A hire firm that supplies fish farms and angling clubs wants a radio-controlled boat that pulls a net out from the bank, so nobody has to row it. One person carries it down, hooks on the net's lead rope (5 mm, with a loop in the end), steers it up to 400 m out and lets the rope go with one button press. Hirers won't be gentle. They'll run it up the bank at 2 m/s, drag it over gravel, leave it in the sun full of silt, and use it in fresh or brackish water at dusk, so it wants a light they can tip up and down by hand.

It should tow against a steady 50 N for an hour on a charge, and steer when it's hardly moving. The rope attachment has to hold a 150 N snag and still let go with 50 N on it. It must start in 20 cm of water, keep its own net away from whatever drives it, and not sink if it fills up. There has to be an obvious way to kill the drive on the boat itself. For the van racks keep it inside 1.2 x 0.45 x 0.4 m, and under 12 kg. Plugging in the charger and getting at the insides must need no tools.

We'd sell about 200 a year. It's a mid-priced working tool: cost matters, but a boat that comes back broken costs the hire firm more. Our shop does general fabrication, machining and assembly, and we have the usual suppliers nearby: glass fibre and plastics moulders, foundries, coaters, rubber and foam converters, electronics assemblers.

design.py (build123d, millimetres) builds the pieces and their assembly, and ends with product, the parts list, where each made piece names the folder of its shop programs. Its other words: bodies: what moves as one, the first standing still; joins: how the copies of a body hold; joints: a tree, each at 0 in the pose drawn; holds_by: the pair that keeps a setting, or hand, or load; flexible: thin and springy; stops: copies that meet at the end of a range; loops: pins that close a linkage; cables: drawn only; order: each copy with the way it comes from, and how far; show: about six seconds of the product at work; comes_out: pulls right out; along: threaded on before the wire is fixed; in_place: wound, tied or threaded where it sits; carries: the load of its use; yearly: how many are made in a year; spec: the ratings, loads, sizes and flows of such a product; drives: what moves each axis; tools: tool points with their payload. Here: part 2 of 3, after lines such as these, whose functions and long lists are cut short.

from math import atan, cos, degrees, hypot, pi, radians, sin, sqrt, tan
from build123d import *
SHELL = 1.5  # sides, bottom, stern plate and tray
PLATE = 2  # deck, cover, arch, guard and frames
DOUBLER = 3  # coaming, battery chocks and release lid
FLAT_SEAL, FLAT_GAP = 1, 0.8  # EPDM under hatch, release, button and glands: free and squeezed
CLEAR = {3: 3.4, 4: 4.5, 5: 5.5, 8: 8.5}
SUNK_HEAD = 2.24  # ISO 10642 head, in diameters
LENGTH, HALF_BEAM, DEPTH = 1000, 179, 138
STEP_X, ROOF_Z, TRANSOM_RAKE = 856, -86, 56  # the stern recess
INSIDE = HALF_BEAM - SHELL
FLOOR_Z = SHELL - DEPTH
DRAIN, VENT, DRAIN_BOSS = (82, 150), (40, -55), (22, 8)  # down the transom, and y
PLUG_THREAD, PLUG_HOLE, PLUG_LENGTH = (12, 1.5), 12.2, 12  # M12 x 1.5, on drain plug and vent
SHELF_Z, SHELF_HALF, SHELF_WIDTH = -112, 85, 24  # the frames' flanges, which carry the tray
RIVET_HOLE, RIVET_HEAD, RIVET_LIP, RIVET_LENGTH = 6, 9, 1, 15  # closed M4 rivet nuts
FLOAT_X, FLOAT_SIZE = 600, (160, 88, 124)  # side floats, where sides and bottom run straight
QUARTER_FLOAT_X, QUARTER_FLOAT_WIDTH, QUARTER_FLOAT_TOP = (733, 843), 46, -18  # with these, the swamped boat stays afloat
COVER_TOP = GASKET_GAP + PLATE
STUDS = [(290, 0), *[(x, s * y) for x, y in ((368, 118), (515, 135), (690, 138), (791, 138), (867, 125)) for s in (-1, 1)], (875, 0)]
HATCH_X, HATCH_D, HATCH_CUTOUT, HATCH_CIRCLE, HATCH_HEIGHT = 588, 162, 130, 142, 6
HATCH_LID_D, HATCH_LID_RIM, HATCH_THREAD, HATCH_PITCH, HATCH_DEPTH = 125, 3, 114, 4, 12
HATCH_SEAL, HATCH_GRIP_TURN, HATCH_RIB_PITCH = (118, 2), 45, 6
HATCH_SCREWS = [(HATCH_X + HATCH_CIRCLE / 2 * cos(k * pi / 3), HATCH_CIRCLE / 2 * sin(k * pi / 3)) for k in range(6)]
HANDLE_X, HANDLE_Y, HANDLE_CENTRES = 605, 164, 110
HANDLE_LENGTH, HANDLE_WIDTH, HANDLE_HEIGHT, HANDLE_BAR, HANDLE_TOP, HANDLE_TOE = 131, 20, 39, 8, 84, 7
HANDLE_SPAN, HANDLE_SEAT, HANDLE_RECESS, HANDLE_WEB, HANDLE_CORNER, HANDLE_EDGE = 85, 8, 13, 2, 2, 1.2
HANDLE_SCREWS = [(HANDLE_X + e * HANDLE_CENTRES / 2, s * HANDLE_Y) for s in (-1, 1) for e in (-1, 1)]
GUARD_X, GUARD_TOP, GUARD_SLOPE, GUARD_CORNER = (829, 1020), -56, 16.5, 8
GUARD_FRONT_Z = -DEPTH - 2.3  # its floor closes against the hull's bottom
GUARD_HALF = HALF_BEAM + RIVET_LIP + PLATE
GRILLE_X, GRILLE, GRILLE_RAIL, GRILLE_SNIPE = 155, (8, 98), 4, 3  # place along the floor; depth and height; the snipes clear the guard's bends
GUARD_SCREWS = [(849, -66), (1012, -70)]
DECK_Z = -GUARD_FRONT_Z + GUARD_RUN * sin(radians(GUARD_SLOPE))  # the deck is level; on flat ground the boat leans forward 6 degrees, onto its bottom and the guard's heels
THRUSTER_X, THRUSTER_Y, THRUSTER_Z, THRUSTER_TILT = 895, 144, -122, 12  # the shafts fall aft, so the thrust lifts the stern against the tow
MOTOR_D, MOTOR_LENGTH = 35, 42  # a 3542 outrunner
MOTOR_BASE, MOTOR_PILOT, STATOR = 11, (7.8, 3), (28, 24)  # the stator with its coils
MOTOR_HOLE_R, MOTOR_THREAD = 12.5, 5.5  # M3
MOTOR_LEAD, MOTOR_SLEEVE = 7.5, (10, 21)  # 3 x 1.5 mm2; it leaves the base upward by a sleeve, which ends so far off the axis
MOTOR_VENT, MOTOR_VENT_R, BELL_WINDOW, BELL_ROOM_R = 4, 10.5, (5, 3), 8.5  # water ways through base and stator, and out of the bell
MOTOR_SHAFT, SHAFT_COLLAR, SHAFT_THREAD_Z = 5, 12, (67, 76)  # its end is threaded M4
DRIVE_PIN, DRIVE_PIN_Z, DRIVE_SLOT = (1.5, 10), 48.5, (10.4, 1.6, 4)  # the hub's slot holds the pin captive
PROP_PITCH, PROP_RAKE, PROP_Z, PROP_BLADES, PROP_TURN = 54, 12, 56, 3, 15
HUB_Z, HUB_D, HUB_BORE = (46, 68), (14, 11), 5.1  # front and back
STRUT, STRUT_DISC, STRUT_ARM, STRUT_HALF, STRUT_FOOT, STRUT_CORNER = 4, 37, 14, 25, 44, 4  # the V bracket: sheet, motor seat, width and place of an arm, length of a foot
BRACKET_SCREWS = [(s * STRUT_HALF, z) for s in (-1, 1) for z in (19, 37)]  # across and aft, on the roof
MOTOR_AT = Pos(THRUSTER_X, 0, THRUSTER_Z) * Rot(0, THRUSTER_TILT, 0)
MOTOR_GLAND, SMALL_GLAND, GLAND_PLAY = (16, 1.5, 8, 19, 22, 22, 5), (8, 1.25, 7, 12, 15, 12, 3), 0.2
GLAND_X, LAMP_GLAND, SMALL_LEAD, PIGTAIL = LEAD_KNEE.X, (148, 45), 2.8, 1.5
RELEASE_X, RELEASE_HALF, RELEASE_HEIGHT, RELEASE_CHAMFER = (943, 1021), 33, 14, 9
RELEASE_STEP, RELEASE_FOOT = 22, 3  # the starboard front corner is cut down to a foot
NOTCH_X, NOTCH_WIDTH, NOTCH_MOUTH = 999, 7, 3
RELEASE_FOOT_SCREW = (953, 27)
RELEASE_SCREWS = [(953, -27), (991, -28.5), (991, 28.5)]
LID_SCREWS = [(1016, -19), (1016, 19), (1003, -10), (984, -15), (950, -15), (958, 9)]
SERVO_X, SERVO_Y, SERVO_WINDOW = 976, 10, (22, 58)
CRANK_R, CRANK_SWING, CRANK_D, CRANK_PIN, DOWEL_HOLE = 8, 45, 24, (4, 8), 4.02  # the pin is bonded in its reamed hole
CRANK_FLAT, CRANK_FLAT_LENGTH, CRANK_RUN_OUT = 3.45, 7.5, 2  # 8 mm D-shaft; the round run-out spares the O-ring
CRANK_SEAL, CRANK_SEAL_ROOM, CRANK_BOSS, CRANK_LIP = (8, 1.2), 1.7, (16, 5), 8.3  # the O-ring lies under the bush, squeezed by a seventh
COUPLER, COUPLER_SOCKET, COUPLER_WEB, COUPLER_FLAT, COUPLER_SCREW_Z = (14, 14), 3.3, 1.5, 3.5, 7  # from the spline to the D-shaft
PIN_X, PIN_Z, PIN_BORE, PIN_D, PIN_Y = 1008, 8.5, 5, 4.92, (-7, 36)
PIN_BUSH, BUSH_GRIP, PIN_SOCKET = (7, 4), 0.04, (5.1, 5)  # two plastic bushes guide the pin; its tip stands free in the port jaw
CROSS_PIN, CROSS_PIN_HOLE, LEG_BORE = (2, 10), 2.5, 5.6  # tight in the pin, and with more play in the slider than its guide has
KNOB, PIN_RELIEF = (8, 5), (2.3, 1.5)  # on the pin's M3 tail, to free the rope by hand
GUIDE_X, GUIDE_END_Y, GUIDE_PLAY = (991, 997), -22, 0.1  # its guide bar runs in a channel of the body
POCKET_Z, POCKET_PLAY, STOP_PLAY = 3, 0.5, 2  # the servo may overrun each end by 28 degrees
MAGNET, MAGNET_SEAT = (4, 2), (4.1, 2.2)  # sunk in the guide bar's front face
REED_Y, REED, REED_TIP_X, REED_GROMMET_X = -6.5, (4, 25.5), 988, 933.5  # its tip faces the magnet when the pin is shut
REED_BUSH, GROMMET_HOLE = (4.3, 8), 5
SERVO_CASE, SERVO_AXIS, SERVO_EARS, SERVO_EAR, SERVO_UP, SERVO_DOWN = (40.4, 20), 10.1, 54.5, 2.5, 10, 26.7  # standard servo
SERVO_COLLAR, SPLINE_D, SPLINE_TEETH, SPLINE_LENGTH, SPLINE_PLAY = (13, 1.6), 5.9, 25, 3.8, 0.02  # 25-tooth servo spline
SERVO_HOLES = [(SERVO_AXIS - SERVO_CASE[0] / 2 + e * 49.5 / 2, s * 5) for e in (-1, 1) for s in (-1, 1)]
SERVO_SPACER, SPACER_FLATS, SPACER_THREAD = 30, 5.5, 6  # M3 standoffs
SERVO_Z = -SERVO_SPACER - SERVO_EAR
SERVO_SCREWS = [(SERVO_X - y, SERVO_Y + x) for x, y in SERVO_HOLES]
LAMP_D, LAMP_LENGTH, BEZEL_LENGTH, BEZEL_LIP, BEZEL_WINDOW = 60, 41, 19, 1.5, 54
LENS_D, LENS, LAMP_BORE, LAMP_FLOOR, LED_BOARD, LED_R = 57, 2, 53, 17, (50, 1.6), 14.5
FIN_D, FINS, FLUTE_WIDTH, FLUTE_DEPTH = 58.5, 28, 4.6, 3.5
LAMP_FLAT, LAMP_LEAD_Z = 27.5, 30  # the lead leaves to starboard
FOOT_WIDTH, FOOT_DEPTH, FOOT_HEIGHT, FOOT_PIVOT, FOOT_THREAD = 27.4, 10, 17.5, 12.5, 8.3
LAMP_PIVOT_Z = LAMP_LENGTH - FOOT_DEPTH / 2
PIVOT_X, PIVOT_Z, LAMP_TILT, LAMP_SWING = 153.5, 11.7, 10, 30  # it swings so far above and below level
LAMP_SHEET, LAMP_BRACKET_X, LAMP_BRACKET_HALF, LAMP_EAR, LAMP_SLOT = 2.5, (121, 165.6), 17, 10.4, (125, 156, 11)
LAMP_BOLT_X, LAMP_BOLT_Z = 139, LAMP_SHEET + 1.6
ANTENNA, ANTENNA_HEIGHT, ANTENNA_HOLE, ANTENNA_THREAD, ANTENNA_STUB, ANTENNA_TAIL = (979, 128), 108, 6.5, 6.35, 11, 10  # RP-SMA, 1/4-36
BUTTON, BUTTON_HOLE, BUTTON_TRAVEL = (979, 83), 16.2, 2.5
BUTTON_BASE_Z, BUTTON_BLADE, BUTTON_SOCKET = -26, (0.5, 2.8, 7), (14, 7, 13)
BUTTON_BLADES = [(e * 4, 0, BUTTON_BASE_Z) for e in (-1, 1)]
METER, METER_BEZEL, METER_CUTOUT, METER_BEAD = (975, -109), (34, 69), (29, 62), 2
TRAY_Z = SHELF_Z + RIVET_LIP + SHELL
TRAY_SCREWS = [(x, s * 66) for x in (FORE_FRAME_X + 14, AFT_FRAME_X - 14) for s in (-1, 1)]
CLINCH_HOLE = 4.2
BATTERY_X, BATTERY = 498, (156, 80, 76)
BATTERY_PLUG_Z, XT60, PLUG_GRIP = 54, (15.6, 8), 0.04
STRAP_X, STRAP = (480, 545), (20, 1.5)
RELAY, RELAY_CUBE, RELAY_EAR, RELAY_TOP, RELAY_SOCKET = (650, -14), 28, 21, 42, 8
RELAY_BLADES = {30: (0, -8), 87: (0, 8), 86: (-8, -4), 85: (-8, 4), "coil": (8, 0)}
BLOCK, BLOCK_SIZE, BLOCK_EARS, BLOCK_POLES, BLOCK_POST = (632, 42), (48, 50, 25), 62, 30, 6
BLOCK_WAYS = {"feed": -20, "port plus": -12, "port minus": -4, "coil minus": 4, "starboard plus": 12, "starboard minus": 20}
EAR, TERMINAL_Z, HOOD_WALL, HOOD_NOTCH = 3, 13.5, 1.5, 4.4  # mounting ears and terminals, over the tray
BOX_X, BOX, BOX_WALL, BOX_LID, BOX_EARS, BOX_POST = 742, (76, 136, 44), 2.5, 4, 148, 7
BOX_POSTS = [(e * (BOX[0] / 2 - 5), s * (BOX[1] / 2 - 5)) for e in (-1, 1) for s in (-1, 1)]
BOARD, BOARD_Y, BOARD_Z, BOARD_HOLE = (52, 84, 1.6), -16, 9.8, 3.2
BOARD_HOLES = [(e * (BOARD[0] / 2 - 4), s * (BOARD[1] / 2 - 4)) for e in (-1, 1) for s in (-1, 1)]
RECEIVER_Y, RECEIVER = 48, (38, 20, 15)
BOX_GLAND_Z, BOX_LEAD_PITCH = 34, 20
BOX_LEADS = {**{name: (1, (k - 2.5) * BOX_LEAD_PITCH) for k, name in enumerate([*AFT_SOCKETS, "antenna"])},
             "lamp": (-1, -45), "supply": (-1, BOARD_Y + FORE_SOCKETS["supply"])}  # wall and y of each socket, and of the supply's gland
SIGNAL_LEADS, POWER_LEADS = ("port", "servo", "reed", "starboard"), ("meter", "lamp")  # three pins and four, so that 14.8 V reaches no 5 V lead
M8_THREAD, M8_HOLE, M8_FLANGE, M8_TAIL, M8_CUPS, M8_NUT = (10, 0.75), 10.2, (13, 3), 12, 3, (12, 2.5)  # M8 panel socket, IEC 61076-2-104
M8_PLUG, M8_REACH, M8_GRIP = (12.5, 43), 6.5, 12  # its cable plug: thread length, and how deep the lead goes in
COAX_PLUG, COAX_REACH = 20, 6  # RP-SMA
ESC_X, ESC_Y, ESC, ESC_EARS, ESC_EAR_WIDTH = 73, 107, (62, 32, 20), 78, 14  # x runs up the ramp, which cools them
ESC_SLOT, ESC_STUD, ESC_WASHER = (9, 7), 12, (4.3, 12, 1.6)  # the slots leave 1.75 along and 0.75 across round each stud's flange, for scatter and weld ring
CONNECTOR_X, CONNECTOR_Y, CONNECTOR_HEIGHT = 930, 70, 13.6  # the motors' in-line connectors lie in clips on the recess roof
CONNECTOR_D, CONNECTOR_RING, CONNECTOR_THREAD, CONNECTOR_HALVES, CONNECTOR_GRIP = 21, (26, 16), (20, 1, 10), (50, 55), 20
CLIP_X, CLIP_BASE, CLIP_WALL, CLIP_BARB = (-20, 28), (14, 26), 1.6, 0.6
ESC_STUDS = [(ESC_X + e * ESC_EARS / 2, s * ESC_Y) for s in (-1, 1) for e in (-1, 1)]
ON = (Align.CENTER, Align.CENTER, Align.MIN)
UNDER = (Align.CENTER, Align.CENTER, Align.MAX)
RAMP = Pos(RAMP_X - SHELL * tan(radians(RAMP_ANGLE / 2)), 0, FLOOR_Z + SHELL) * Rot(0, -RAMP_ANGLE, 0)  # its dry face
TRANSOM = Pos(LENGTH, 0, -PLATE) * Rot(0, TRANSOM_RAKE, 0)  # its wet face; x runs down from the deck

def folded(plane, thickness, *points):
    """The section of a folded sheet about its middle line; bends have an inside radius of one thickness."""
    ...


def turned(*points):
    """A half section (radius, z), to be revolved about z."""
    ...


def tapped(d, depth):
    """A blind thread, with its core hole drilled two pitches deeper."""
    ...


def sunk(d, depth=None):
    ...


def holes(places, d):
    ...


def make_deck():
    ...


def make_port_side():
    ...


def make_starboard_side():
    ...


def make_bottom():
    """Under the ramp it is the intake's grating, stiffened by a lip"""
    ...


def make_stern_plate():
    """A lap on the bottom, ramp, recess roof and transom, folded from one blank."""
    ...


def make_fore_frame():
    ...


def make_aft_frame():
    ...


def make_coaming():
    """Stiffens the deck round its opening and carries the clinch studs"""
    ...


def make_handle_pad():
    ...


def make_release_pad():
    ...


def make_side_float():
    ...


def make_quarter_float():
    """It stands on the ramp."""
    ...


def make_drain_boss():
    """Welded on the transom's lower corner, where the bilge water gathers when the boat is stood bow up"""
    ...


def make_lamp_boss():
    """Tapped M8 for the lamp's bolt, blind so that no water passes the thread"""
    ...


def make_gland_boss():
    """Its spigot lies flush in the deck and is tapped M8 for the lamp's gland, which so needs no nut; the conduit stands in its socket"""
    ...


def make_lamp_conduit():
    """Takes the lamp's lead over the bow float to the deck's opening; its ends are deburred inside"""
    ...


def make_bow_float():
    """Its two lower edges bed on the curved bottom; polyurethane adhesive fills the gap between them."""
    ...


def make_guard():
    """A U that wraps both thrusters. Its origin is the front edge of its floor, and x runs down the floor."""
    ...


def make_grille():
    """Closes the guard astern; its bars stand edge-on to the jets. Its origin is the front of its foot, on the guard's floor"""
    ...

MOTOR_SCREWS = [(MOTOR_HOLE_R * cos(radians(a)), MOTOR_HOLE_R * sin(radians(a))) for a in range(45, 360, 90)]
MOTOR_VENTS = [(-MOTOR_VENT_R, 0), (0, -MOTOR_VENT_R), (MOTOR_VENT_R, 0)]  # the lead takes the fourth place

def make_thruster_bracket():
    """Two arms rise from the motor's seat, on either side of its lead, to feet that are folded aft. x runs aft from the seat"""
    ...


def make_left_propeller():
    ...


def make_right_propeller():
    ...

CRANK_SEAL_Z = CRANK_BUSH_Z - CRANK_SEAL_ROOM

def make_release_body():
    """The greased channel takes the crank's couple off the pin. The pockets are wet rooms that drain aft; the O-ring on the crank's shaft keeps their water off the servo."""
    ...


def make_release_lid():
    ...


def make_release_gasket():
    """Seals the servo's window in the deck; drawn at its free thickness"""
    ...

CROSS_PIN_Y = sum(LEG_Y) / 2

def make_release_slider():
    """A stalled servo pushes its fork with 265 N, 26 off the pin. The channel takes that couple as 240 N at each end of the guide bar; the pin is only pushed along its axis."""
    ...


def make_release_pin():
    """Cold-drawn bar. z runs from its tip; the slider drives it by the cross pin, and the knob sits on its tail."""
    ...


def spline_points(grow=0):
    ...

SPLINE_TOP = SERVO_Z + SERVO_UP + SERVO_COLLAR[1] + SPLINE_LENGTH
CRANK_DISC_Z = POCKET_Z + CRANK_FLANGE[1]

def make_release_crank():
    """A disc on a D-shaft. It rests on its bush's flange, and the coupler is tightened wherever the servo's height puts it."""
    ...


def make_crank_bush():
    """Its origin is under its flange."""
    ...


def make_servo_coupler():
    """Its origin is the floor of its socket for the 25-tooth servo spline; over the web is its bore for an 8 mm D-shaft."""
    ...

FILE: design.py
def make_servo_case():
    length, width = SERVO_CASE
    with BuildPart() as case:
        with BuildSketch(Plane.XY.offset(-SERVO_DOWN)):
            with Locations((SERVO_AXIS - length / 2, 0)):
                RectangleRounded(length, width, 1)
        extrude(amount=SERVO_UP + SERVO_DOWN)
        with BuildSketch():
            with Locations((SERVO_AXIS - length / 2, 0)):
                RectangleRounded(SERVO_EARS, width, 1.6)
            holes(SERVO_HOLES, 4.4)
        extrude(amount=SERVO_EAR)
        with Locations((0, 0, SERVO_UP)):
            Cylinder(SERVO_COLLAR[0] / 2, SERVO_COLLAR[1], align=ON)
        with Locations((-8, 0, SERVO_UP)):
            Cylinder(5, SERVO_COLLAR[1], align=ON)
        with Locations((0, 0, SERVO_UP + SERVO_COLLAR[1])):
            Hole(SPLINE_D / 2 + 0.05, 6)
        with Locations((SERVO_AXIS, 0, 4 - SERVO_DOWN)):
            Box(1.6, 6, 4)  # where the lead comes out
    return case.part


def make_servo_output():
    shoulder = SERVO_UP + SERVO_COLLAR[1]
    with BuildPart() as output:
        with Locations((0, 0, shoulder)):
            Cylinder(SPLINE_D / 2, 5.9, align=UNDER)
        with BuildSketch(Plane.XY.offset(shoulder)):
            Polygon(*spline_points(), align=None)
        extrude(amount=SPLINE_LENGTH)
        with Locations((0, 0, shoulder + SPLINE_LENGTH)):
            Hole(3 / 2, SPLINE_LENGTH + 1.5)
    return output.part


# ======== Lamp ========
# A bought sealed spotlight with its bracket

FLUTE_ANGLES = [-90 + 360 * (k + 0.5) / FINS for k in range(1, FINS - 1)]  # the underside stays solid for the foot
LAMP_FRONT = BEZEL_LIP + LENS


def make_lamp_housing():
    nose, fin, bore = LENS_D / 2, FIN_D / 2, LAMP_BORE / 2
    with BuildPart() as housing:
        revolve(turned((bore, LAMP_FRONT), (nose, LAMP_FRONT), (nose, BEZEL_LENGTH), (fin, BEZEL_LENGTH), (fin, LAMP_LENGTH - 0.5), (fin - 0.5, LAMP_LENGTH), (0, LAMP_LENGTH),
                       (0, LAMP_FLOOR), (bore, LAMP_FLOOR)), Axis.Z)
        with BuildSketch(Plane.XY.offset(BEZEL_LENGTH)):
            with Locations(*[Rot(0, 0, a) * Pos(fin, 0) for a in FLUTE_ANGLES]):
                SlotOverall(2 * FLUTE_DEPTH, FLUTE_WIDTH)
        extrude(amount=LAMP_LENGTH, mode=Mode.SUBTRACT)
        with Locations((0, -LAMP_FLAT, LAMP_LENGTH - FOOT_DEPTH)):  # seat of the foot
            Box(FIN_D, FIN_D, LAMP_LENGTH, align=(Align.CENTER, Align.MAX, Align.MIN), mode=Mode.SUBTRACT)
        with Locations(Location((LAMP_D / 2, 0, LAMP_LEAD_Z), (0, 90, 0))):  # the lead's sealed outlet
            Cylinder(SMALL_LEAD, 2 * FLUTE_DEPTH, align=UNDER)
            Hole(SMALL_LEAD / 2, FLUTE_DEPTH)
    return housing.part


def make_lamp_bezel():
    rim, bore, window = LAMP_D / 2, LENS_D / 2, BEZEL_WINDOW / 2
    with BuildPart() as bezel:
        revolve(turned((window, 0), (rim - 1, 0), (rim, 1), (rim, BEZEL_LENGTH), (bore, BEZEL_LENGTH), (bore, BEZEL_LIP), (window, BEZEL_LIP)), Axis.Z)
    return bezel.part


def make_lamp_lens():
    with BuildPart() as lens:
        Cylinder(LENS_D / 2, LENS, align=ON)
    return lens.part


def make_lamp_foot():
    """Its origin is on the pivot, which runs along x."""
    with BuildPart() as foot:
        with Locations((0, 0, FOOT_PIVOT)):
            Box(FOOT_WIDTH, FOOT_DEPTH, FOOT_HEIGHT, align=UNDER)
        with Locations(*[Location((s * FOOT_WIDTH / 2, 0, 0), (0, s * 90, 0)) for s in (-1, 1)]):
            tapped(4, FOOT_THREAD)
    return foot.part


def make_lamp_bracket():
    """An L with a slotted sole; two ears are folded forward from its upright."""
    (front, back), half, t = LAMP_BRACKET_X, LAMP_BRACKET_HALF, LAMP_SHEET
    low, top, wall = PIVOT_Z - LAMP_EAR / 2, PIVOT_Z + LAMP_EAR / 2, LAMP_BRACKET_HALF - t / 2
    with BuildPart() as bracket:
        extrude(folded(Plane.XZ, t, (front, t / 2), (back - t / 2, t / 2), (back - t / 2, 2 * t + 0.2)), amount=half, both=True)
        with Locations((back - t / 2, 0, low)):
            Box(t, 2 * half - 4 * t, low - 2 * t, align=UNDER)  # neck between the bend reliefs
        extrude(folded(Plane.XY.offset(low), t, (PIVOT_X, -wall), (back - t / 2, -wall), (back - t / 2, wall), (PIVOT_X, wall)), amount=top - low, dir=(0, 0, 1))
        with Locations(*[Location((PIVOT_X, y, PIVOT_Z), (90, 0, 0)) for y in (-wall, wall)]):
            Cylinder(LAMP_EAR / 2, t)
            Hole(4.2 / 2, t)
        fillet(bracket.edges().filter_by(Axis.Z).group_by(Axis.X)[0], 2)
        with BuildSketch():
            with Locations((sum(LAMP_SLOT[:2]) / 2, 0)):
                SlotOverall(LAMP_SLOT[1] - LAMP_SLOT[0], LAMP_SLOT[2])
        extrude(amount=t, mode=Mode.SUBTRACT)
    return bracket.part


def make_led_module():
    with BuildPart() as module:
        Cylinder(LED_BOARD[0] / 2, LED_BOARD[1], align=UNDER)
        with Locations((0, 0, -LED_BOARD[1])), PolarLocations(LED_R, 4, start_angle=45):
            Box(3.5, 3.5, 2, align=UNDER)
    return module.part


def make_reflector():
    """Four cups on a face plate, between lens and LED board."""
    depth = LAMP_FLOOR - LED_BOARD[1] - LAMP_FRONT
    with BuildPart() as reflector:
        Cylinder(LAMP_BORE / 2 - 0.2, 1.5, align=ON)
        with PolarLocations(LED_R, 4, start_angle=45):
            Cone(11, 4, depth, align=ON)
        with PolarLocations(LED_R, 4, start_angle=45):
            Cone(10, 3, depth, align=ON, mode=Mode.SUBTRACT)
    return reflector.part


# ======== Radio box and board ========
# A bought IP67 box, ordered with its holes, keeps receiver and mixer dry. It is wired and closed on the bench: every lead from the hull plugs in outside

BOX_WALLS = {name: Location((e * BOX[0] / 2, y, BOX_GLAND_Z), (0, e * 90, 0)) for name, (e, y) in BOX_LEADS.items()}


def box_rim():
    """The walls and their corner posts, seen from above."""
    length, width, _ = BOX
    with BuildSketch() as rim:
        RectangleRounded(length, width, 5)
        RectangleRounded(length - 2 * BOX_WALL, width - 2 * BOX_WALL, 2.5, mode=Mode.SUBTRACT)
        with Locations(*BOX_POSTS):
            Circle((BOX_POST + 1) / 2)
    return rim.sketch


def make_radio_box():
    length, width, height = BOX
    with BuildPart() as box:
        extrude(box_rim(), amount=height)
        with BuildSketch():
            RectangleRounded(length, width, 5)
            SlotCenterToCenter(BOX_EARS, 11, rotation=90)
        extrude(amount=EAR)
        with Locations(*[(x, BOARD_Y + y) for x, y in BOARD_HOLES]):
            Cylinder(BOX_POST / 2, BOARD_Z, align=ON)
        with Locations(*[(x, BOARD_Y + y, BOARD_Z) for x, y in BOARD_HOLES]):
            Hole(1.15, BOARD_Z - 1)
        with Locations(*[(x, y, height) for x, y in BOX_POSTS]):
            Hole(1.15, 10)
        with Locations((0, -BOX_EARS / 2), (0, BOX_EARS / 2)):
            Hole(CLEAR[3] / 2)
        for names, d in ((SIGNAL_LEADS + POWER_LEADS, M8_HOLE), (["antenna"], ANTENNA_HOLE), (["supply"], SMALL_GLAND[0] + GLAND_PLAY)):
            with Locations(*[BOX_WALLS[name] for name in names]):
                Hole(d / 2, 2 * BOX_WALL)
    return box.part


def make_box_socket():
    """Its flange seats on z = 0. The contacts are left out, and the solder cups drawn as one"""
    r, (flange, face), cups = M8_THREAD[0] / 2, M8_FLANGE, -M8_TAIL - M8_CUPS
    floor = face - M8_REACH - 0.5
    with BuildPart() as socket:
        revolve(turned((0, cups), (2.2, cups), (2.2, -M8_TAIL), (r, -M8_TAIL), (r, 0), (flange / 2, 0), (flange / 2, face - 0.4), (flange / 2 - 0.4, face), (4, face), (4, floor),
                       (2.7, floor), (2.7, face - 0.5), (0, face - 0.5)), Axis.Z)
    return socket.part


def make_box_plug():
    """Threaded ring, body and gland nut in one, from z = 0"""
    (d, length), bore = M8_PLUG, SMALL_LEAD / 2
    with BuildPart() as plug:
        revolve(turned((2.8, 0), (3.6, 0), (4, 0.4), (4, M8_REACH), (5, M8_REACH), (5, 11), (d / 2, 11), (d / 2, length - 10), (d / 2 - 0.8, length - 10), (d / 2 - 0.8, length),
                       (bore, length), (bore, length - M8_GRIP), (0, length - M8_GRIP), (0, M8_REACH + 0.5), (2.8, M8_REACH + 0.5)), Axis.Z)
    return plug.part


def make_coax_plug():
    with BuildPart() as plug:
        with BuildSketch():
            RegularPolygon(4, 6, major_radius=False)
        extrude(amount=COAX_REACH + 2)
        Cylinder(2.3, COAX_PLUG, align=ON)
        Hole(ANTENNA_THREAD / 2, COAX_REACH)
    return plug.part


def make_radio_gasket():
    """Drawn at its free thickness."""
    with BuildPart() as gasket:
        with BuildSketch():
            add(box_rim())
            holes(BOX_POSTS, CLEAR[3])
        extrude(amount=FLAT_SEAL)
    return gasket.part


def make_radio_lid():
    with BuildPart() as lid:
        with BuildSketch():
            RectangleRounded(*BOX[:2], 5)
            holes(BOX_POSTS, CLEAR[3])
        extrude(amount=BOX_LID)
    return lid.part


def make_control_board():
    with BuildPart() as board:
        with BuildSketch():
            Rectangle(*BOARD[:2])
            holes(BOARD_HOLES, BOARD_HOLE)
        extrude(amount=BOARD[2])
    return board.part


# ======== Bought units ========

def make_motor_stator():
    """Base and potted stator; its lead is moulded into the base, and its bearing's boss centres it on the bracket. The ways between the coils are drawn as three holes"""
    with BuildPart() as stator:
        Cylinder(MOTOR_D / 2, MOTOR_BASE, align=ON)
        Cylinder(MOTOR_PILOT[0] / 2, MOTOR_PILOT[1], align=UNDER)
        chamfer(stator.edges().sort_by(Axis.Z)[0], 0.5)
        Cylinder(STATOR[0] / 2, MOTOR_BASE + STATOR[1], align=ON)
        with Locations(Location((0, 0, MOTOR_BASE / 2), (-90, 0, 0))):
            Cylinder(MOTOR_SLEEVE[0] / 2, MOTOR_SLEEVE[1], align=ON)
        Hole(MOTOR_SHAFT / 2 + 0.03)
        with Locations(*MOTOR_VENTS):
            Hole(MOTOR_VENT / 2)
        with Locations(*MOTOR_SCREWS):
            tapped(3, MOTOR_THREAD)
    return stator.part


def make_motor_bell():
    """Magnet bell and shaft; its collar takes the propeller's thrust. Four windows, from a ring-shaped room behind the stator, pump water through it."""
    shaft, bore, rim, web, (step, end) = MOTOR_SHAFT / 2, STATOR[0] / 2 + 0.3, MOTOR_BASE + 0.5, MOTOR_BASE + STATOR[1] + 0.3, SHAFT_THREAD_Z
    with BuildPart() as bell:
        revolve(turned((0, 1), (shaft, 1), (shaft, web), (BELL_ROOM_R, web), (BELL_ROOM_R, web + BELL_WINDOW[1]), (bore, web + BELL_WINDOW[1]), (bore, rim),
                       (MOTOR_D / 2, rim), (MOTOR_D / 2, MOTOR_LENGTH - 2), (MOTOR_D / 2 - 2, MOTOR_LENGTH), (SHAFT_COLLAR / 2, MOTOR_LENGTH), (SHAFT_COLLAR / 2, HUB_Z[0]),
                       (shaft, HUB_Z[0]), (shaft, step - 0.5), (4 / 2, step), (4 / 2, end - 0.5), (4 / 2 - 0.5, end), (0, end)), Axis.Z)
        with Locations((0, 0, web)), PolarLocations(MOTOR_VENT_R, 4, start_angle=45):
            Box(MOTOR_D / 2, *BELL_WINDOW, align=(Align.MIN, Align.CENTER, Align.MIN), mode=Mode.SUBTRACT)
        with Locations(Location((0, 0, DRIVE_PIN_Z), (90, 0, 0))):
            Hole(DRIVE_PIN[0] / 2)
    return bell.part


def make_handle():
    """A die-cast bridge handle; the screws' recesses run out up its slopes."""
    end, top, span, under = HANDLE_LENGTH / 2, HANDLE_TOP / 2, HANDLE_SPAN / 2, HANDLE_HEIGHT - HANDLE_BAR
    half = [(span, under), (span, 0), (end + 1, 0), (end + 1, HANDLE_TOE - 1), (top, HANDLE_HEIGHT)]
    with BuildPart() as handle:
        with BuildSketch(Plane.XZ) as profile:
            Polygon(*half, *[(-x, z) for x, z in half[::-1]], align=None)
            fillet([v for v in profile.vertices() if v.Y > under - 0.01], HANDLE_CORNER)
        extrude(amount=HANDLE_WIDTH, both=True)
        with BuildSketch():
            SlotOverall(HANDLE_LENGTH, HANDLE_WIDTH)
        extrude(amount=HANDLE_HEIGHT, mode=Mode.INTERSECT)
        fillet(handle.edges().filter_by(Axis.X).group_by(Axis.Z)[-1], HANDLE_EDGE)
        with BuildSketch(Plane.XY.offset(HANDLE_SEAT)):
            SlotCenterToCenter(HANDLE_CENTRES, HANDLE_RECESS)
            Rectangle(HANDLE_SPAN + 2 * HANDLE_WEB, HANDLE_WIDTH, mode=Mode.SUBTRACT)
        extrude(amount=HANDLE_HEIGHT, mode=Mode.SUBTRACT)
        with Locations((-HANDLE_CENTRES / 2, 0), (HANDLE_CENTRES / 2, 0)):
            Hole(CLEAR[5] / 2)
    return handle.part


def make_hatch_ring():
    rim, seat, thread = HATCH_D / 2, HATCH_HEIGHT - HATCH_LID_RIM, HATCH_THREAD / 2
    well, spigot, seal = HATCH_LID_D / 2 + 0.5, HATCH_CUTOUT / 2 - 0.3, sum(HATCH_SEAL) / 2
    with BuildPart() as ring:
        revolve(turned((thread, -HATCH_DEPTH), (spigot, -HATCH_DEPTH), (spigot, 0), (rim, 0), (rim, HATCH_HEIGHT), (well, HATCH_HEIGHT), (well, seat),
                       (seal + 1.3, seat), (seal + 1.3, seat - 1.6), (seal - 1.3, seat - 1.6), (seal - 1.3, seat), (thread, seat)), Axis.Z)
        fillet(ring.edges().filter_by(GeomType.CIRCLE).group_by(Axis.Z)[-1].sort_by(SortBy.RADIUS)[-1], 4.5)
        with Locations(*[(x - HATCH_X, y, HATCH_HEIGHT - 0.5) for x, y in HATCH_SCREWS]):
            sunk(4)
    return ring.part


def make_hatch_lid():
    """Ribbed top with two finger wells."""
    top, seat, thread = HATCH_HEIGHT, HATCH_HEIGHT - HATCH_LID_RIM, HATCH_THREAD / 2
    with BuildSketch() as wells:
        with PolarLocations(39, 2):
            Trapezoid(34, 24, 70, rotation=90)
        fillet(wells.vertices(), 3)
    with BuildSketch() as walls:
        add(wells.sketch)
        offset(amount=2)
    with BuildPart() as lid:
        revolve(turned((0, top), (0, seat), (thread - 7, seat), (thread - 7, 2 - HATCH_DEPTH), (thread, 2 - HATCH_DEPTH), (thread, seat), (HATCH_LID_D / 2, seat), (HATCH_LID_D / 2, top)), Axis.Z)
        extrude(Pos(0, 0, seat) * walls.sketch, amount=10, dir=(0, 0, -1))
        extrude(Pos(0, 0, top) * wells.sketch, amount=11, dir=(0, 0, -1), mode=Mode.SUBTRACT)
        with BuildSketch(Plane.XY.offset(top)):
            with GridLocations(0, HATCH_RIB_PITCH, 1, HATCH_THREAD // HATCH_RIB_PITCH):
                Rectangle(HATCH_LID_D, HATCH_RIB_PITCH / 3)
            Circle(thread + 1, mode=Mode.INTERSECT)
            add(walls.sketch, mode=Mode.SUBTRACT)
        extrude(amount=-0.5, mode=Mode.SUBTRACT)
    return lid.part


def make_antenna():
    with BuildPart() as whip:
        revolve(turned((0, 8), (ANTENNA_THREAD / 2, 8), (ANTENNA_THREAD / 2, 0), (5, 0), (5, 17), (4.5, 18), (4.8, 20), (3.6, ANTENNA_HEIGHT - 2), (0, ANTENNA_HEIGHT - 2)), Axis.Z)
        fillet(whip.edges().sort_by(Axis.Z)[-1], 2.5)
    return whip.part


def make_antenna_socket():
    with BuildPart() as socket:
        Cylinder(ANTENNA_THREAD / 2, ANTENNA_STUB, align=ON)
        with BuildSketch():
            RegularPolygon(4, 6, major_radius=False)
        extrude(amount=-2)
        Cylinder(1.8, ANTENNA_TAIL, align=UNDER)
    return socket.part


def make_button_body():
    with BuildPart() as body:
        revolve(turned((0, BUTTON_BASE_Z), (7, BUTTON_BASE_Z), (7, -15), (8, -15), (8, 0), (10, 0), (9.2, 4.5), (7.1, 5), (7.1, -1 - BUTTON_TRAVEL), (0, -1 - BUTTON_TRAVEL)), Axis.Z)
        with Locations(*BUTTON_BLADES):
            Box(*BUTTON_BLADE, align=UNDER)
    return body.part


def make_button_socket():
    """It covers both blades and the crimps of their leads"""
    thick, wide, long = BUTTON_BLADE
    with BuildPart() as socket:
        with Locations((0, 0, BUTTON_BASE_Z)):
            Box(*BUTTON_SOCKET, align=UNDER)
        with Locations(*BUTTON_BLADES):
            Box(thick - PLUG_GRIP, wide - PLUG_GRIP, long, align=UNDER, mode=Mode.SUBTRACT)
        with Locations(*[(x, y, z - long) for x, y, z in BUTTON_BLADES]):
            Cylinder(1, long, align=UNDER, mode=Mode.SUBTRACT)
    return socket.part


def make_button_cap():
    with BuildPart() as cap:
        with Locations((0, 0, -1)):
            Cylinder(7, 9, align=ON)
        fillet(cap.edges().sort_by(Axis.Z)[-1], 3)
    return cap.part


METER_WINDOW = (11, 46)
METER_CLIP, METER_BARB = 8, 0.8  # a spring clip at each end catches under the deck


def make_meter_case():
    with BuildPart() as case:
        Box(*METER_BEZEL, 2, align=ON)
        chamfer(case.edges().group_by(Axis.Z)[-1], 1)
        with BuildSketch():
            RectangleRounded(METER_CUTOUT[0] - 0.4, METER_CUTOUT[1] - 0.4, 1)
        extrude(amount=-12)
        with Locations((-1, 0, 2)):
            Box(*METER_WINDOW, 1.5, align=UNDER, mode=Mode.SUBTRACT)
        with Locations((10, 17, 2), (10, 24, 2)):  # keys
            Cylinder(2.2, 0.6, align=ON)
        edge = METER_CUTOUT[1] / 2
        with Locations((0, -edge, -0.5), (0, edge, -0.5)):
            Box(METER_CLIP + 2, 5.4, 10, align=UNDER, mode=Mode.SUBTRACT)
        clip = [(edge - 1.2, -11), (edge - 0.2, -11), (edge - 0.2, -6), (edge + METER_BARB, -PLATE - 0.6), (edge + METER_BARB, -PLATE), (edge - 1.2, -PLATE)]
        for side in (-1, 1):
            with BuildSketch(Plane.YZ):
                Polygon(*[(side * y, z) for y, z in clip[::side]], align=None)
            extrude(amount=METER_CLIP / 2, both=True)
        with Locations((0, 0, -12)):  # socket
            Box(6, 8, 5, align=UNDER)
    return case.part


def make_meter_glass():
    with BuildPart() as glass:
        Box(*METER_WINDOW, 1.2, align=ON)
    return glass.part


def make_meter_bead():
    """The fillet of sealant round the bezel."""
    with BuildPart() as bead:
        with BuildSketch():
            RectangleRounded(METER_BEZEL[0] + 2 * METER_BEAD, METER_BEZEL[1] + 2 * METER_BEAD, METER_BEAD)
        extrude(amount=1, taper=45)
        Box(*METER_BEZEL, 1, align=ON, mode=Mode.SUBTRACT)
    return bead.part


def make_battery():
    with BuildPart() as pack:
        Box(*BATTERY, align=ON)
        fillet(pack.edges().filter_by(Axis.X), 5)
        with Locations((BATTERY[0] / 2, 0, BATTERY_PLUG_Z)):  # XT60 socket
            add(make_plug(*XT60, 12), rotation=(0, 90, 0), mode=Mode.SUBTRACT)
    return pack.part


def make_plug(width, thickness, length, grip=0):
    """Keyed by two cut corners; it goes in along z."""
    with BuildPart() as plug:
        with BuildSketch() as section:
            Rectangle(thickness + grip, width + grip)
            chamfer(section.vertices().group_by(Axis.Y)[-1], thickness / 3)
        extrude(amount=length / 2, both=True)
    return plug.part


def make_strap():
    """A hook-and-loop strap round the battery and under the tray."""
    width, thick = STRAP
    with BuildPart() as strap:
        with BuildSketch(Plane.YZ) as loop:
            with Locations((0, (BATTERY[2] - SHELL) / 2)):
                Rectangle(BATTERY[1] + 2 * thick, BATTERY[2] + SHELL + 2 * thick)
                fillet(loop.vertices().group_by(Axis.Y)[-1], 5 + thick)
            with BuildSketch(Plane.YZ, mode=Mode.PRIVATE) as inside:
                with Locations((0, (BATTERY[2] - SHELL) / 2)):
                    Rectangle(BATTERY[1], BATTERY[2] + SHELL)
                fillet(inside.vertices().group_by(Axis.Y)[-1], 5)
            add(inside.sketch_local, mode=Mode.SUBTRACT)
        extrude(amount=width / 2, both=True)
    return strap.part


def ears(*places):
    """Mounting ears of a unit that stands on the tray."""
    with BuildPart() as lugs:
        with BuildSketch():
            for x, y in places:
                with Locations((x / 2, y / 2)):
                    SlotCenterToCenter(hypot(x, y), 10, rotation=90 * (x == 0))
            holes(places, CLEAR[3])
        extrude(amount=EAR)
    return lugs.part


def make_hood(size, *notches):
    """A snap-on cover over live terminals; the leads leave through notches in its walls."""
    length, width, height = size
    with BuildPart() as hood:
        with Locations((0, 0, EAR)):
            Box(*size, align=ON)
            chamfer(hood.edges().group_by(Axis.Z)[-1], 1)
            Box(length - 2 * HOOD_WALL, width - 2 * HOOD_WALL, height - HOOD_WALL, align=ON, mode=Mode.SUBTRACT)
        with Locations(*notches):
            Box(HOOD_NOTCH, HOOD_NOTCH, TERMINAL_Z + HOOD_NOTCH / 2, align=ON, mode=Mode.SUBTRACT)
    return hood.part


def make_fuse_holder(size, ear_span, post_span, post):
    length, width, _ = size
    with BuildPart() as holder:
        add(ears((-ear_span / 2, 0), (ear_span / 2, 0)))
        Box(length, width, EAR, align=ON)
        Box(length - 4, width - 4, TERMINAL_Z - 4, align=ON)
        Box(post_span - post - 2, post, TERMINAL_Z + 7, align=ON)  # the fuse
        with Locations((-post_span / 2, 0), (post_span / 2, 0)):
            Cylinder(post / 2, TERMINAL_Z + 4, align=ON)
    return holder.part


def make_relay():
    """With its socket, in which the crimps lie out of reach."""
    with BuildPart() as relay:
        add(ears((-RELAY_EAR, 0)))
        Box(RELAY_CUBE, RELAY_CUBE, RELAY_CUBE, align=ON)
        Box(RELAY_CUBE - 2, RELAY_CUBE - 2, RELAY_TOP, align=ON)
        with Locations(*[(x, y, RELAY_TOP) for x, y in RELAY_BLADES.values()]):
            Hole(HOOD_NOTCH / 2, RELAY_SOCKET)
    return relay.part


def make_distribution_block():
    """The battery's minus comes in at the front; a blade fuse lies between the feed and each plus terminal."""
    length, width, _ = BLOCK_SIZE
    with BuildPart() as block:
        add(ears((0, -BLOCK_EARS / 2), (0, BLOCK_EARS / 2)))
        Box(length, width, EAR, align=ON)
        Box(length - 4, width - 3.4, TERMINAL_Z - 4, align=ON)
        with Locations((-BLOCK_POLES / 2, 0), *[(BLOCK_POLES / 2, y) for y in BLOCK_WAYS.values()]):
            Cylinder(BLOCK_POST / 2, TERMINAL_Z + 4, align=ON)
        with Locations((-2, BLOCK_WAYS["port plus"]), (-2, BLOCK_WAYS["starboard plus"])):  # the fuses
            Box(19, 5, TERMINAL_Z + 10, align=ON)
    return block.part


def make_speed_controller():
    """It lies on the ramp in heat-sink paste; all its leads are potted in."""
    length, width, height = ESC
    with BuildPart() as case:
        with BuildSketch():
            SlotCenterToCenter(ESC_EARS, ESC_EAR_WIDTH)
            with GridLocations(ESC_EARS, 0, 2, 1):
                SlotOverall(*ESC_SLOT, mode=Mode.SUBTRACT)
        extrude(amount=EAR)
        Box(length, width, height, align=ON)
        with Locations((0, 0, height)), GridLocations(0, 4.5, 1, 6):  # cooling fins
            Box(length - 6, 2.5, 5, align=UNDER, mode=Mode.SUBTRACT)
    return case.part


def connector_tail(end):
    """Barrel and gland nut of one half of a motor's connector, out to z = end: a half section."""
    r, bore, way = CONNECTOR_D / 2, MOTOR_LEAD / 2, 1 if end > 0 else -1
    return [(x, end - way * back) for x, back in ((r, 14), (r - 1, 14), (r - 1, 3), (r - 3.5, 0), (bore, 0), (bore, CONNECTOR_GRIP), (0, CONNECTOR_GRIP))]

def make_motor_socket():
    """The half on the controller's lead. Its contacts and screw terminals are left out"""
    d, pitch, reach = CONNECTOR_THREAD
    with BuildPart() as socket:
        revolve(turned((0, reach), (d / 2 - pitch, reach), (d / 2, reach - pitch), (d / 2, 0), (CONNECTOR_D / 2, 0), *connector_tail(-CONNECTOR_HALVES[0])), Axis.Z)
    return socket.part


def make_motor_plug():
    """The half on the motor's lead, drawn in one with its locking ring"""
    (d, pitch, reach), (ring, length) = CONNECTOR_THREAD, CONNECTOR_RING
    with BuildPart() as plug:
        revolve(turned((0, reach + pitch), (d / 2, reach + pitch), (d / 2, 0), (ring / 2, 0), (ring / 2, length), (CONNECTOR_D / 2, length), *connector_tail(CONNECTOR_HALVES[1])), Axis.Z)
    return plug.part


def make_connector_clip():
    (length, width), r = CLIP_BASE, CONNECTOR_D / 2
    with BuildPart() as clip:
        with BuildSketch(Plane.YZ):
            Rectangle(width, CLIP_WALL, align=(Align.CENTER, Align.MIN))
            with Locations((0, CONNECTOR_HEIGHT)):
                Circle(r + CLIP_WALL)
                Circle(r, mode=Mode.SUBTRACT)
                Rectangle(2 * (r - CLIP_BARB), width, align=(Align.CENTER, Align.MIN), mode=Mode.SUBTRACT)
        extrude(amount=length / 2, both=True)
    return clip.part


def make_receiver():
    with BuildPart() as receiver:
        Box(*RECEIVER, align=ON)
        chamfer(receiver.edges().group_by(Axis.Z)[-1], 1)
    return receiver.part


def make_gland(size, cable):
    """Its sealing face is z = 0; the dome nut is drawn tight on the cable."""
    d, pitch, length, flats, height, *_ = size
    r, dome = d / 2, flats / 2 - 0.3
    with BuildPart() as gland:
        revolve(turned((cable / 2, -length), (r - pitch / 2, -length), (r, pitch / 2 - length), (r, 0), (dome, 0), (dome, 0.2 * height), (r, 0.2 * height), (r, 0.3 * height), (dome, 0.3 * height),
                       (dome, 0.75 * height), (0.85 * dome, 0.9 * height), (0.6 * dome, height), (cable / 2, height)), Axis.Z)
        for start, end in ((0, 0.2), (0.3, 0.65)):
            with BuildSketch(Plane.XY.offset(start * height)):
                RegularPolygon(flats / 2, 6, major_radius=False)
                holes([(0, 0)], d)
            extrude(amount=(end - start) * height)
    return gland.part


def make_drain_plug():
    """DIN 908 M12 x 1.5."""
    with BuildPart() as plug:
        Cylinder(PLUG_THREAD[0] / 2, PLUG_LENGTH, align=UNDER)
        Cylinder(17 / 2, 3, align=ON)
        chamfer([plug.edges().filter_by(GeomType.CIRCLE).sort_by(Axis.Z)[k] for k in (0, -1)], 0.5)
        with BuildSketch(Plane.XY.offset(3)):
            RegularPolygon(6 / 2, 6, major_radius=False)
        extrude(amount=-7, mode=Mode.SUBTRACT)
    return plug.part


def make_vent():
    """Air passes its membrane, under the cap; water doesn't."""
    with BuildPart() as vent:
        Cylinder(PLUG_THREAD[0] / 2, PLUG_LENGTH - 2, align=UNDER)
        with BuildSketch():
            RegularPolygon(17 / 2, 6, major_radius=False)
        extrude(amount=3.5)
        Cylinder(6, 4.5, align=ON)
        with Locations((0, 0, 4.5)):
            Cylinder(8, 2, align=ON)
        Cylinder(3, PLUG_LENGTH, align=UNDER, mode=Mode.SUBTRACT)
    return vent.part


def make_grommet():
    """For a hole of 5 in a wall of 2, which lies below z = 0."""
    neck, bore = GROMMET_HOLE / 2, SMALL_LEAD / 2
    with BuildPart() as grommet:
        revolve(turned((bore, 1.2), (3.3, 1.2), (3.8, 0), (neck, 0), (neck, -2), (3.8, -2), (3.3, -3.2), (bore, -3.2)), Axis.Z)
    return grommet.part


# ======== Standard parts ========

def make_rod(d, length, edge=0.3):
    with BuildPart() as rod:
        Cylinder(d / 2, length, align=ON)
        chamfer(rod.edges().filter_by(GeomType.CIRCLE), edge)
    return rod.part


def make_ring(bore, outside, height):
    with BuildPart() as ring:
        Cylinder(outside / 2, height, align=ON)
        Hole(bore / 2)
    return ring.part


def make_bolt(d, length, flats, height):
    """ISO 4017."""
    with BuildPart() as bolt:
        with BuildSketch():
            RegularPolygon(flats / 2, 6, major_radius=False)
        extrude(amount=height)
        revolve(turned((0, 0), (flats / 2 + 2, 0), (flats / 2 + 2, height - 1.6), (flats / 2, height), (0, height)), Axis.Z, mode=Mode.INTERSECT)
        revolve(turned((0, 0), (d / 2, 0), (d / 2, 0.6 - length), (d / 2 - 0.6, -length), (0, -length)), Axis.Z)
    return bolt.part


def make_knob():
    d, height = KNOB
    with BuildPart() as knob:
        with BuildSketch():
            Circle(d / 2)
            with PolarLocations(d / 2 + 0.15, 18):
                Circle(0.45, mode=Mode.SUBTRACT)
            holes([(0, 0)], 3)
        extrude(amount=height)
    return knob.part


def make_o_ring(bore, cord):
    with BuildPart() as ring:
        Torus((bore + cord) / 2, cord / 2)
    return ring.part


def make_screw(head, d, length):
    """head: button (ISO 7380), sunk (ISO 10642), cap (ISO 4762), pan (tapping screw) or set (ISO 4026)."""
    r, tip = d / 2, 0.12 * d
    crown = {"button": [(r, 0), (0.95 * d, 0), (0.95 * d, 0.08 * d), (0.78 * d, 0.32 * d), (0.4 * d, 0.55 * d)],
             "sunk": [(r, r - SUNK_HEAD * r), (SUNK_HEAD * r, 0)],
             "cap": [(r, 0), (0.85 * d, 0), (0.85 * d, 0.9 * d), (0.76 * d, d)],
             "pan": [(r, 0), (0.95 * d, 0), (0.95 * d, 0.45 * d), (0.62 * d, 0.83 * d)],
             "set": [(r, 0)]}[head]
    top = crown[-1][1]
    with BuildPart() as screw:
        revolve(turned((0, -length), (r - tip, -length), (r, tip - length), *crown, (0, top)), Axis.Z)
        with BuildSketch(Plane.XY.offset(top)):
            if head == "pan":
                Rectangle(d, 0.22 * d)
                Rectangle(0.22 * d, d)
            else:
                RegularPolygon({"cap": 0.4, "set": 0.25}.get(head, 0.31) * d, 6, major_radius=False)
        extrude(amount=-0.35 * d, mode=Mode.SUBTRACT)
    return screw.part


def make_nut(d, flats, height, collar=0):
    with BuildPart() as nut:
        with BuildSketch():
            RegularPolygon(flats / 2, 6, major_radius=False)
        extrude(amount=height)
        if collar:
            Cylinder(0.46 * flats, height + collar, align=ON)
        Hole(d / 2)
    return nut.part


def make_wing_nut():
    with BuildPart() as nut:
        for side in (-1, 1):
            with BuildSketch(Plane.XZ):
                with BuildLine():
                    Polyline((side * 9.2, 5.4), (side * 3, 1.8), (side * 2.2, 1.8), (side * 2.2, 4.6), (side * 4.4, 9))
                    ThreePointArc((side * 4.4, 9), (side * 8.8, 9.8), (side * 9.2, 5.4))
                make_face()
            extrude(amount=0.8, both=True)
        Cone(4, 3.2, 5.2, align=ON)
        Hole(4 / 2)
    return nut.part


def make_rivet_nut():
    r = RIVET_HOLE / 2
    with BuildPart() as nut:
        revolve(turned((0, -RIVET_LENGTH + RIVET_LIP), (r - 0.5, -RIVET_LENGTH + RIVET_LIP), (r, -RIVET_LENGTH + RIVET_LIP + 0.5), (r, 0), (RIVET_HEAD / 2, 0), (RIVET_HEAD / 2, RIVET_LIP),
                       (2.3, RIVET_LIP), (2.3, -3), (2, -3), (2, -12), (0, -12)), Axis.Z)
    return nut.part


def make_clinch_nut():
    with BuildPart() as nut:
        Cylinder(6.3 / 2, 1.5, align=ON)
        Cylinder(CLINCH_HOLE / 2, 0.9, align=UNDER)
        Hole(3 / 2)
    return nut.part


def make_weld_stud():
    with BuildPart() as stud:
        revolve(turned((0, 0), (2.75, 0), (2.75, 1), (2, 1), (2, ESC_STUD - 0.5), (1.5, ESC_STUD), (0, ESC_STUD)), Axis.Z)
    return stud.part


def make_standoff():
    """Its M3 stud points up from z = 0."""
    with BuildPart() as standoff:
        with BuildSketch():
            RegularPolygon(SPACER_FLATS / 2, 6, major_radius=False)
        extrude(amount=-SERVO_SPACER)
        Cylinder(3 / 2, SPACER_THREAD, align=ON)
        with Locations((0, 0, -SERVO_SPACER)):
            Hole(3 / 2, SPACER_THREAD)
    return standoff.part


def make_spring_pin(d, length):
    """ISO 8752, as it sits in its hole; its slot faces -y."""
    with BuildPart() as pin:
        Cylinder(d / 2, length)
        chamfer(pin.edges().filter_by(GeomType.CIRCLE), d / 10)
        Hole(0.3 * d)
        Box(d / 8, d, length, align=(Align.CENTER, Align.MAX, Align.CENTER), mode=Mode.SUBTRACT)
    return pin.part


# ======== Places ========

HULL = Pos(0, 0, DECK_Z)
AFT = Plane(origin=(0, 0, 0), x_dir=(0, 1, 0), z_dir=(1, 0, 0)).location  # z aft, y up
FLIP = Rot(180, 0, 0)
THRUSTERS = [HULL * Pos(0, s * THRUSTER_Y) * MOTOR_AT * AFT for s in (-1, 1)]
ROTORS = [t * Rot(0, 0, 90 - s * PROP_TURN) for t, s in zip(THRUSTERS, (-1, 1))]
LAMP_PIVOT = HULL * Pos(PIVOT_X, 0, PIVOT_Z) * Rot(0, LAMP_TILT, 0) * AFT
LAMP = LAMP_PIVOT * Pos(0, LAMP_FLAT + FOOT_PIVOT, -LAMP_PIVOT_Z)
RELEASE = HULL * Pos(0, 0, FLAT_GAP)
SERVO = RELEASE * Pos(SERVO_X, SERVO_Y, SERVO_Z) * Rot(0, 0, 90)
CRANK = RELEASE * Pos(SERVO_X, SERVO_Y, 0) * Rot(0, 0, -CRANK_SWING)
HATCH = HULL * Pos(HATCH_X, 0, COVER_TOP + FLAT_GAP)
RADIO = HULL * Pos(BOX_X, 0, TRAY_Z)
CONTROLLERS = [HULL * RAMP * Pos(ESC_X, s * ESC_Y) for s in (-1, 1)]
CONNECTOR_Z = ROOF_Z + SHELL + CONNECTOR_HEIGHT
CONNECTORS = [HULL * Pos(CONNECTOR_X, s * CONNECTOR_Y, CONNECTOR_Z) * AFT for s in (-1, 1)]
BUTTON_AT = HULL * Pos(*BUTTON, FLAT_GAP)
DRAIN_AT, VENT_AT = HULL * TRANSOM * Pos(*DRAIN), HULL * TRANSOM * Pos(*VENT)
BUSH_PLACES = (NOTCH_WIDTH / 2, RELEASE_HALF - PIN_BUSH[1])
M8_PLUG_Z, COAX_PLUG_Z = M8_FLANGE[1] - M8_REACH, ANTENNA_STUB - BOX_WALL - COAX_REACH  # from the box's wall
WASHER, SEAL_WASHER = 0.8, 1


def at(x, y, z=0):
    return HULL * Pos(x, y, z)


def in_release(x, y, z):
    return RELEASE * Pos(x, y, z)


def outboard(x, y, z):
    """A place on a side, whose z points away from the centreline."""
    return at(x, y, z) * Rot(-90 if y > 0 else 90, 0, 0)


def point(place):
    return [round(v, 3) for v in place.position]


if __name__ == "__main__":
    button_m4x12, button_m4x16, sunk_m3x8, button_m3x8 = make_screw("button", 4, 12), make_screw("button", 4, 16), make_screw("sunk", 3, 8), make_screw("button", 3, 8)
    lock_nut, washer, rivet_nut, plug_seal = make_nut(4, 7, 3.2, 1.8), make_ring(4.3, 9, WASHER), make_rivet_nut(), make_ring(12, 16, FLAT_SEAL)
    small_gland, small_seal, large_seal = make_gland(SMALL_GLAND, SMALL_LEAD), make_ring(8, 11, FLAT_SEAL), make_ring(16, 20, FLAT_SEAL)
    box_socket, box_plug, antenna_socket, antenna_nut = make_box_socket(), make_box_plug(), make_antenna_socket(), make_nut(ANTENNA_THREAD, 8, 2)
    wing_nut, handle = make_wing_nut(), make_handle()
    assembly = Compound(children=[
        HULL * make_bottom(),  # Bottom-1
        HULL * make_stern_plate(),  # Stern plate-1
        HULL * make_fore_frame(),  # Fore frame-1
        HULL * make_aft_frame(),  # Aft frame-1
        HULL * make_port_side(),  # Port side-1
        HULL * make_starboard_side(),  # Starboard side-1
        HULL * make_deck(),  # Deck-1
        at(0, 0, -PLATE) * make_coaming(),  # Coaming-1
        *[at(HANDLE_X, s * HANDLE_Y, -PLATE) * make_handle_pad() for s in (-1, 1)],  # Handle pad
        at(0, 0, -PLATE) * make_release_pad(),  # Release pad-1
        at(LAMP_BOLT_X, 0, -PLATE) * make_lamp_boss(),  # Lamp boss-1
        at(*LAMP_GLAND) * make_gland_boss(),  # Gland boss-1
        at(*LAMP_GLAND) * make_lamp_conduit(),  # Lamp conduit-1
        *[at(x, y, -PLATE - DOUBLER) * make_rod(4, 16) for x, y in STUDS],  # Cover stud
        *[HULL * RAMP * Pos(x, y) * make_weld_stud() for x, y in ESC_STUDS],  # Weld stud
        DRAIN_AT * make_drain_boss(),  # Drain boss-1
        DRAIN_AT * Pos(0, 0, DRAIN_BOSS[1]) * plug_seal,  # Drain seal-1
        DRAIN_AT * Pos(0, 0, DRAIN_BOSS[1] + FLAT_GAP) * make_drain_plug(),  # Drain plug-1
        VENT_AT * plug_seal,  # Vent seal-1
        VENT_AT * Pos(0, 0, FLAT_GAP) * make_vent(),  # Vent-1
        VENT_AT * Pos(0, 0, -SHELL) * FLIP * make_nut(PLUG_THREAD[0], 17, 5),  # Vent nut-1
        *[outboard(x, s * HALF_BEAM, z) * rivet_nut for s in (-1, 1) for x, z in GUARD_SCREWS],  # Side rivet nut
        *[at(THRUSTER_X + z, s * THRUSTER_Y + x, ROOF_Z) * FLIP * rivet_nut for s in (-1, 1) for x, z in BRACKET_SCREWS],  # Roof rivet nut
        *[at(x, y, SHELF_Z) * rivet_nut for x, y in TRAY_SCREWS],  # Frame rivet nut
        HULL * make_bow_float(),  # Bow float-1
        *[at(FLOAT_X, s * (INSIDE - FLOAT_SIZE[1] / 2), FLOOR_Z) * make_side_float() for s in (-1, 1)],  # Side float
        *[at(0, s * (INSIDE - QUARTER_FLOAT_WIDTH / 2)) * make_quarter_float() for s in (-1, 1)],  # Quarter float
        *[at(GLAND_X, s * THRUSTER_Y, ROOF_Z + SHELL) * large_seal for s in (-1, 1)],  # Gland seal
        *[at(GLAND_X, s * THRUSTER_Y, ROOF_Z + SHELL + FLAT_GAP) * make_gland(MOTOR_GLAND, MOTOR_LEAD) for s in (-1, 1)],  # Gland
        *[at(GLAND_X, s * THRUSTER_Y, ROOF_Z) * FLIP * make_nut(MOTOR_GLAND[0], *MOTOR_GLAND[-2:]) for s in (-1, 1)],  # Gland nut

        *[at(THRUSTER_X, s * THRUSTER_Y, THRUSTER_Z) * make_thruster_bracket() for s in (-1, 1)],  # Thruster bracket
        *[t * make_motor_stator() for t in THRUSTERS],  # Motor stator
        *[r * make_motor_bell() for r in ROTORS],  # Motor bell
        *[t * Pos(x, y, -STRUT) * FLIP * button_m3x8 for t in THRUSTERS for x, y in MOTOR_SCREWS],  # Motor screw
        *[r * Pos(0, 0, DRIVE_PIN_Z) * Rot(90, 0, 0) * make_spring_pin(*DRIVE_PIN) for r in ROTORS],  # Drive pin
        ROTORS[0] * make_left_propeller(),  # Left propeller-1
        ROTORS[1] * make_right_propeller(),  # Right propeller-1
        *[r * Pos(0, 0, HUB_Z[1]) * washer for r in ROTORS],  # Propeller washer
        *[r * Pos(0, 0, HUB_Z[1] + WASHER) * lock_nut for r in ROTORS],  # Propeller nut
        *[at(THRUSTER_X + z, s * THRUSTER_Y + x, ROOF_Z - RIVET_LIP - STRUT) * FLIP * button_m4x16 for s in (-1, 1) for x, z in BRACKET_SCREWS],  # Thruster screw
        at(GUARD_X[0], 0, GUARD_FRONT_Z) * Rot(0, GUARD_SLOPE, 0) * make_guard(),  # Guard-1
        at(GUARD_X[0], 0, GUARD_FRONT_Z) * Rot(0, GUARD_SLOPE, 0) * Pos(GRILLE_X, 0, PLATE) * make_grille(),  # Grille-1
        *[outboard(x, s * GUARD_HALF, z) * button_m4x12 for s in (-1, 1) for x, z in GUARD_SCREWS],  # Guard screw

        HULL * make_release_gasket(),  # Release gasket-1
        RELEASE * make_release_body(),  # Release body-1
        in_release(0, 0, RELEASE_HEIGHT) * make_release_lid(),  # Release lid-1
        SERVO * make_servo_case(),  # Servo case-1
        CRANK * Pos(0, 0, SERVO_Z) * make_servo_output(),  # Servo output-1
        *[in_release(x, y, 0) * make_standoff() for x, y in SERVO_SCREWS],  # Servo spacer
        *[in_release(x, y, SERVO_Z - 0.5) * make_ring(3.2, 7, 0.5) for x, y in SERVO_SCREWS],  # Servo washer
        *[in_release(x, y, SERVO_Z - 0.5) * FLIP * button_m3x8 for x, y in SERVO_SCREWS],  # Servo screw
        CRANK * Pos(0, 0, SPLINE_TOP) * make_servo_coupler(),  # Servo coupler-1
        CRANK * Pos(0, 0, SPLINE_TOP + COUPLER_WEB) * make_screw("button", 3, 6),  # Crank screw-1
        CRANK * Pos(CRANK_FLAT + 4, 0, SPLINE_TOP + COUPLER_SCREW_Z) * Rot(0, 90, 0) * make_screw("set", 4, 4),  # Coupler screw-1
        in_release(SERVO_X, SERVO_Y, CRANK_SEAL_Z + CRANK_SEAL_ROOM / 2) * make_o_ring(*CRANK_SEAL),  # Crank O-ring-1
        in_release(SERVO_X, SERVO_Y, POCKET_Z) * make_crank_bush(),  # Crank bush-1
        CRANK * make_release_crank(),  # Release crank-1
        CRANK * Pos(CRANK_R, 0, CRANK_DISC_Z + 0.2) * make_rod(*CRANK_PIN, 0.4),  # Crank pin-1
        RELEASE * make_release_slider(),  # Release slider-1
        *[in_release(PIN_X, y, PIN_Z) * Rot(-90, 0, 0) * make_ring(PIN_BORE, PIN_BUSH[0] + BUSH_GRIP, PIN_BUSH[1]) for y in BUSH_PLACES],  # Pin bush
        in_release(PIN_X, PIN_Y[0], PIN_Z) * Rot(-90, 0, 0) * make_release_pin(),  # Release pin-1
        in_release(PIN_X, PIN_Y[1], PIN_Z) * Rot(-90, 0, 0) * make_knob(),  # Release knob-1
        in_release(PIN_X, CROSS_PIN_Y, PIN_Z) * make_spring_pin(*CROSS_PIN),  # Cross pin-1
        in_release(GUIDE_X[0] + MAGNET_SEAT[1], REED_Y, PIN_Z) * Rot(0, -90, 0) * make_rod(*MAGNET, 0.2),  # Magnet-1
        in_release(REED_TIP_X - REED[1], REED_Y, PIN_Z) * Rot(0, 90, 0) * make_rod(*REED),  # Reed switch-1
        in_release(RELEASE_X[0], REED_Y, PIN_Z) * Rot(0, 90, 0) * make_ring(SMALL_LEAD, *REED_BUSH),  # Reed bush-1
        at(REED_GROMMET_X, REED_Y) * make_grommet(),  # Deck grommet-1
        *[in_release(x, y, RELEASE_HEIGHT + DOUBLER) * sunk_m3x8 for x, y in LID_SCREWS],  # Release lid screw
        *[in_release(x, y, RELEASE_HEIGHT + DOUBLER) * make_screw("sunk", 3, 25) for x, y in RELEASE_SCREWS],  # Release screw
        in_release(*RELEASE_FOOT_SCREW, RELEASE_FOOT) * make_screw("button", 3, 12),  # Release foot screw-1

        HULL * make_lamp_bracket(),  # Lamp bracket-1
        at(LAMP_BOLT_X, 0, LAMP_SHEET) * make_ring(8.4, 16, LAMP_BOLT_Z - LAMP_SHEET),  # Lamp bolt washer-1
        at(LAMP_BOLT_X, 0, LAMP_BOLT_Z) * make_bolt(8, 16, 13, 5.3),  # Lamp bolt-1
        at(*LAMP_GLAND) * small_seal,  # Lamp gland seal-1
        at(*LAMP_GLAND, FLAT_GAP) * small_gland,  # Lamp gland-1
        LAMP * make_lamp_housing(),  # Lamp housing-1
        LAMP * Pos(0, 0, LAMP_FLOOR) * make_led_module(),  # LED module-1
        LAMP * Pos(0, 0, LAMP_FRONT) * make_reflector(),  # Reflector-1
        LAMP * Pos(0, 0, BEZEL_LIP) * make_lamp_lens(),  # Lamp lens-1
        LAMP * make_lamp_bezel(),  # Lamp bezel-1
        LAMP_PIVOT * Rot(-90, 0, 0) * make_lamp_foot(),  # Lamp foot-1
        *[outboard(PIVOT_X, s * FOOT_WIDTH / 2, PIVOT_Z) * washer for s in (-1, 1)],  # Friction washer
        *[outboard(PIVOT_X, s * LAMP_BRACKET_HALF, PIVOT_Z) * make_ring(4.3, 9, 0.5) for s in (-1, 1)],  # Wave washer
        *[outboard(PIVOT_X, s * (LAMP_BRACKET_HALF + 0.5), PIVOT_Z) * make_screw("button", 4, 10) for s in (-1, 1)],  # Pivot screw

        *[at(HANDLE_X, s * HANDLE_Y) * handle for s in (-1, 1)],  # Handle
        *[at(x, y, HANDLE_SEAT) * make_screw("cap", 5, 16) for x, y in HANDLE_SCREWS],  # Handle screw
        at(*ANTENNA, -PLATE) * antenna_socket,  # Antenna socket-1
        at(*ANTENNA) * antenna_nut,  # Antenna nut-1
        at(*ANTENNA, 2) * make_antenna(),  # Antenna-1
        at(*BUTTON) * large_seal,  # Button seal-1
        BUTTON_AT * make_button_body(),  # Button body-1
        BUTTON_AT * make_button_cap(),  # Button cap-1
        BUTTON_AT * make_button_socket(),  # Button socket-1
        at(*BUTTON, -PLATE) * FLIP * make_nut(16, 18, 3),  # Button nut-1
        at(*METER) * make_meter_case(),  # Meter case-1
        at(*METER) * Pos(-1, 0, 0.5) * make_meter_glass(),  # Meter glass-1
        at(*METER) * make_meter_bead(),  # Meter sealant-1

        *[c * make_speed_controller() for c in CONTROLLERS],  # Speed controller
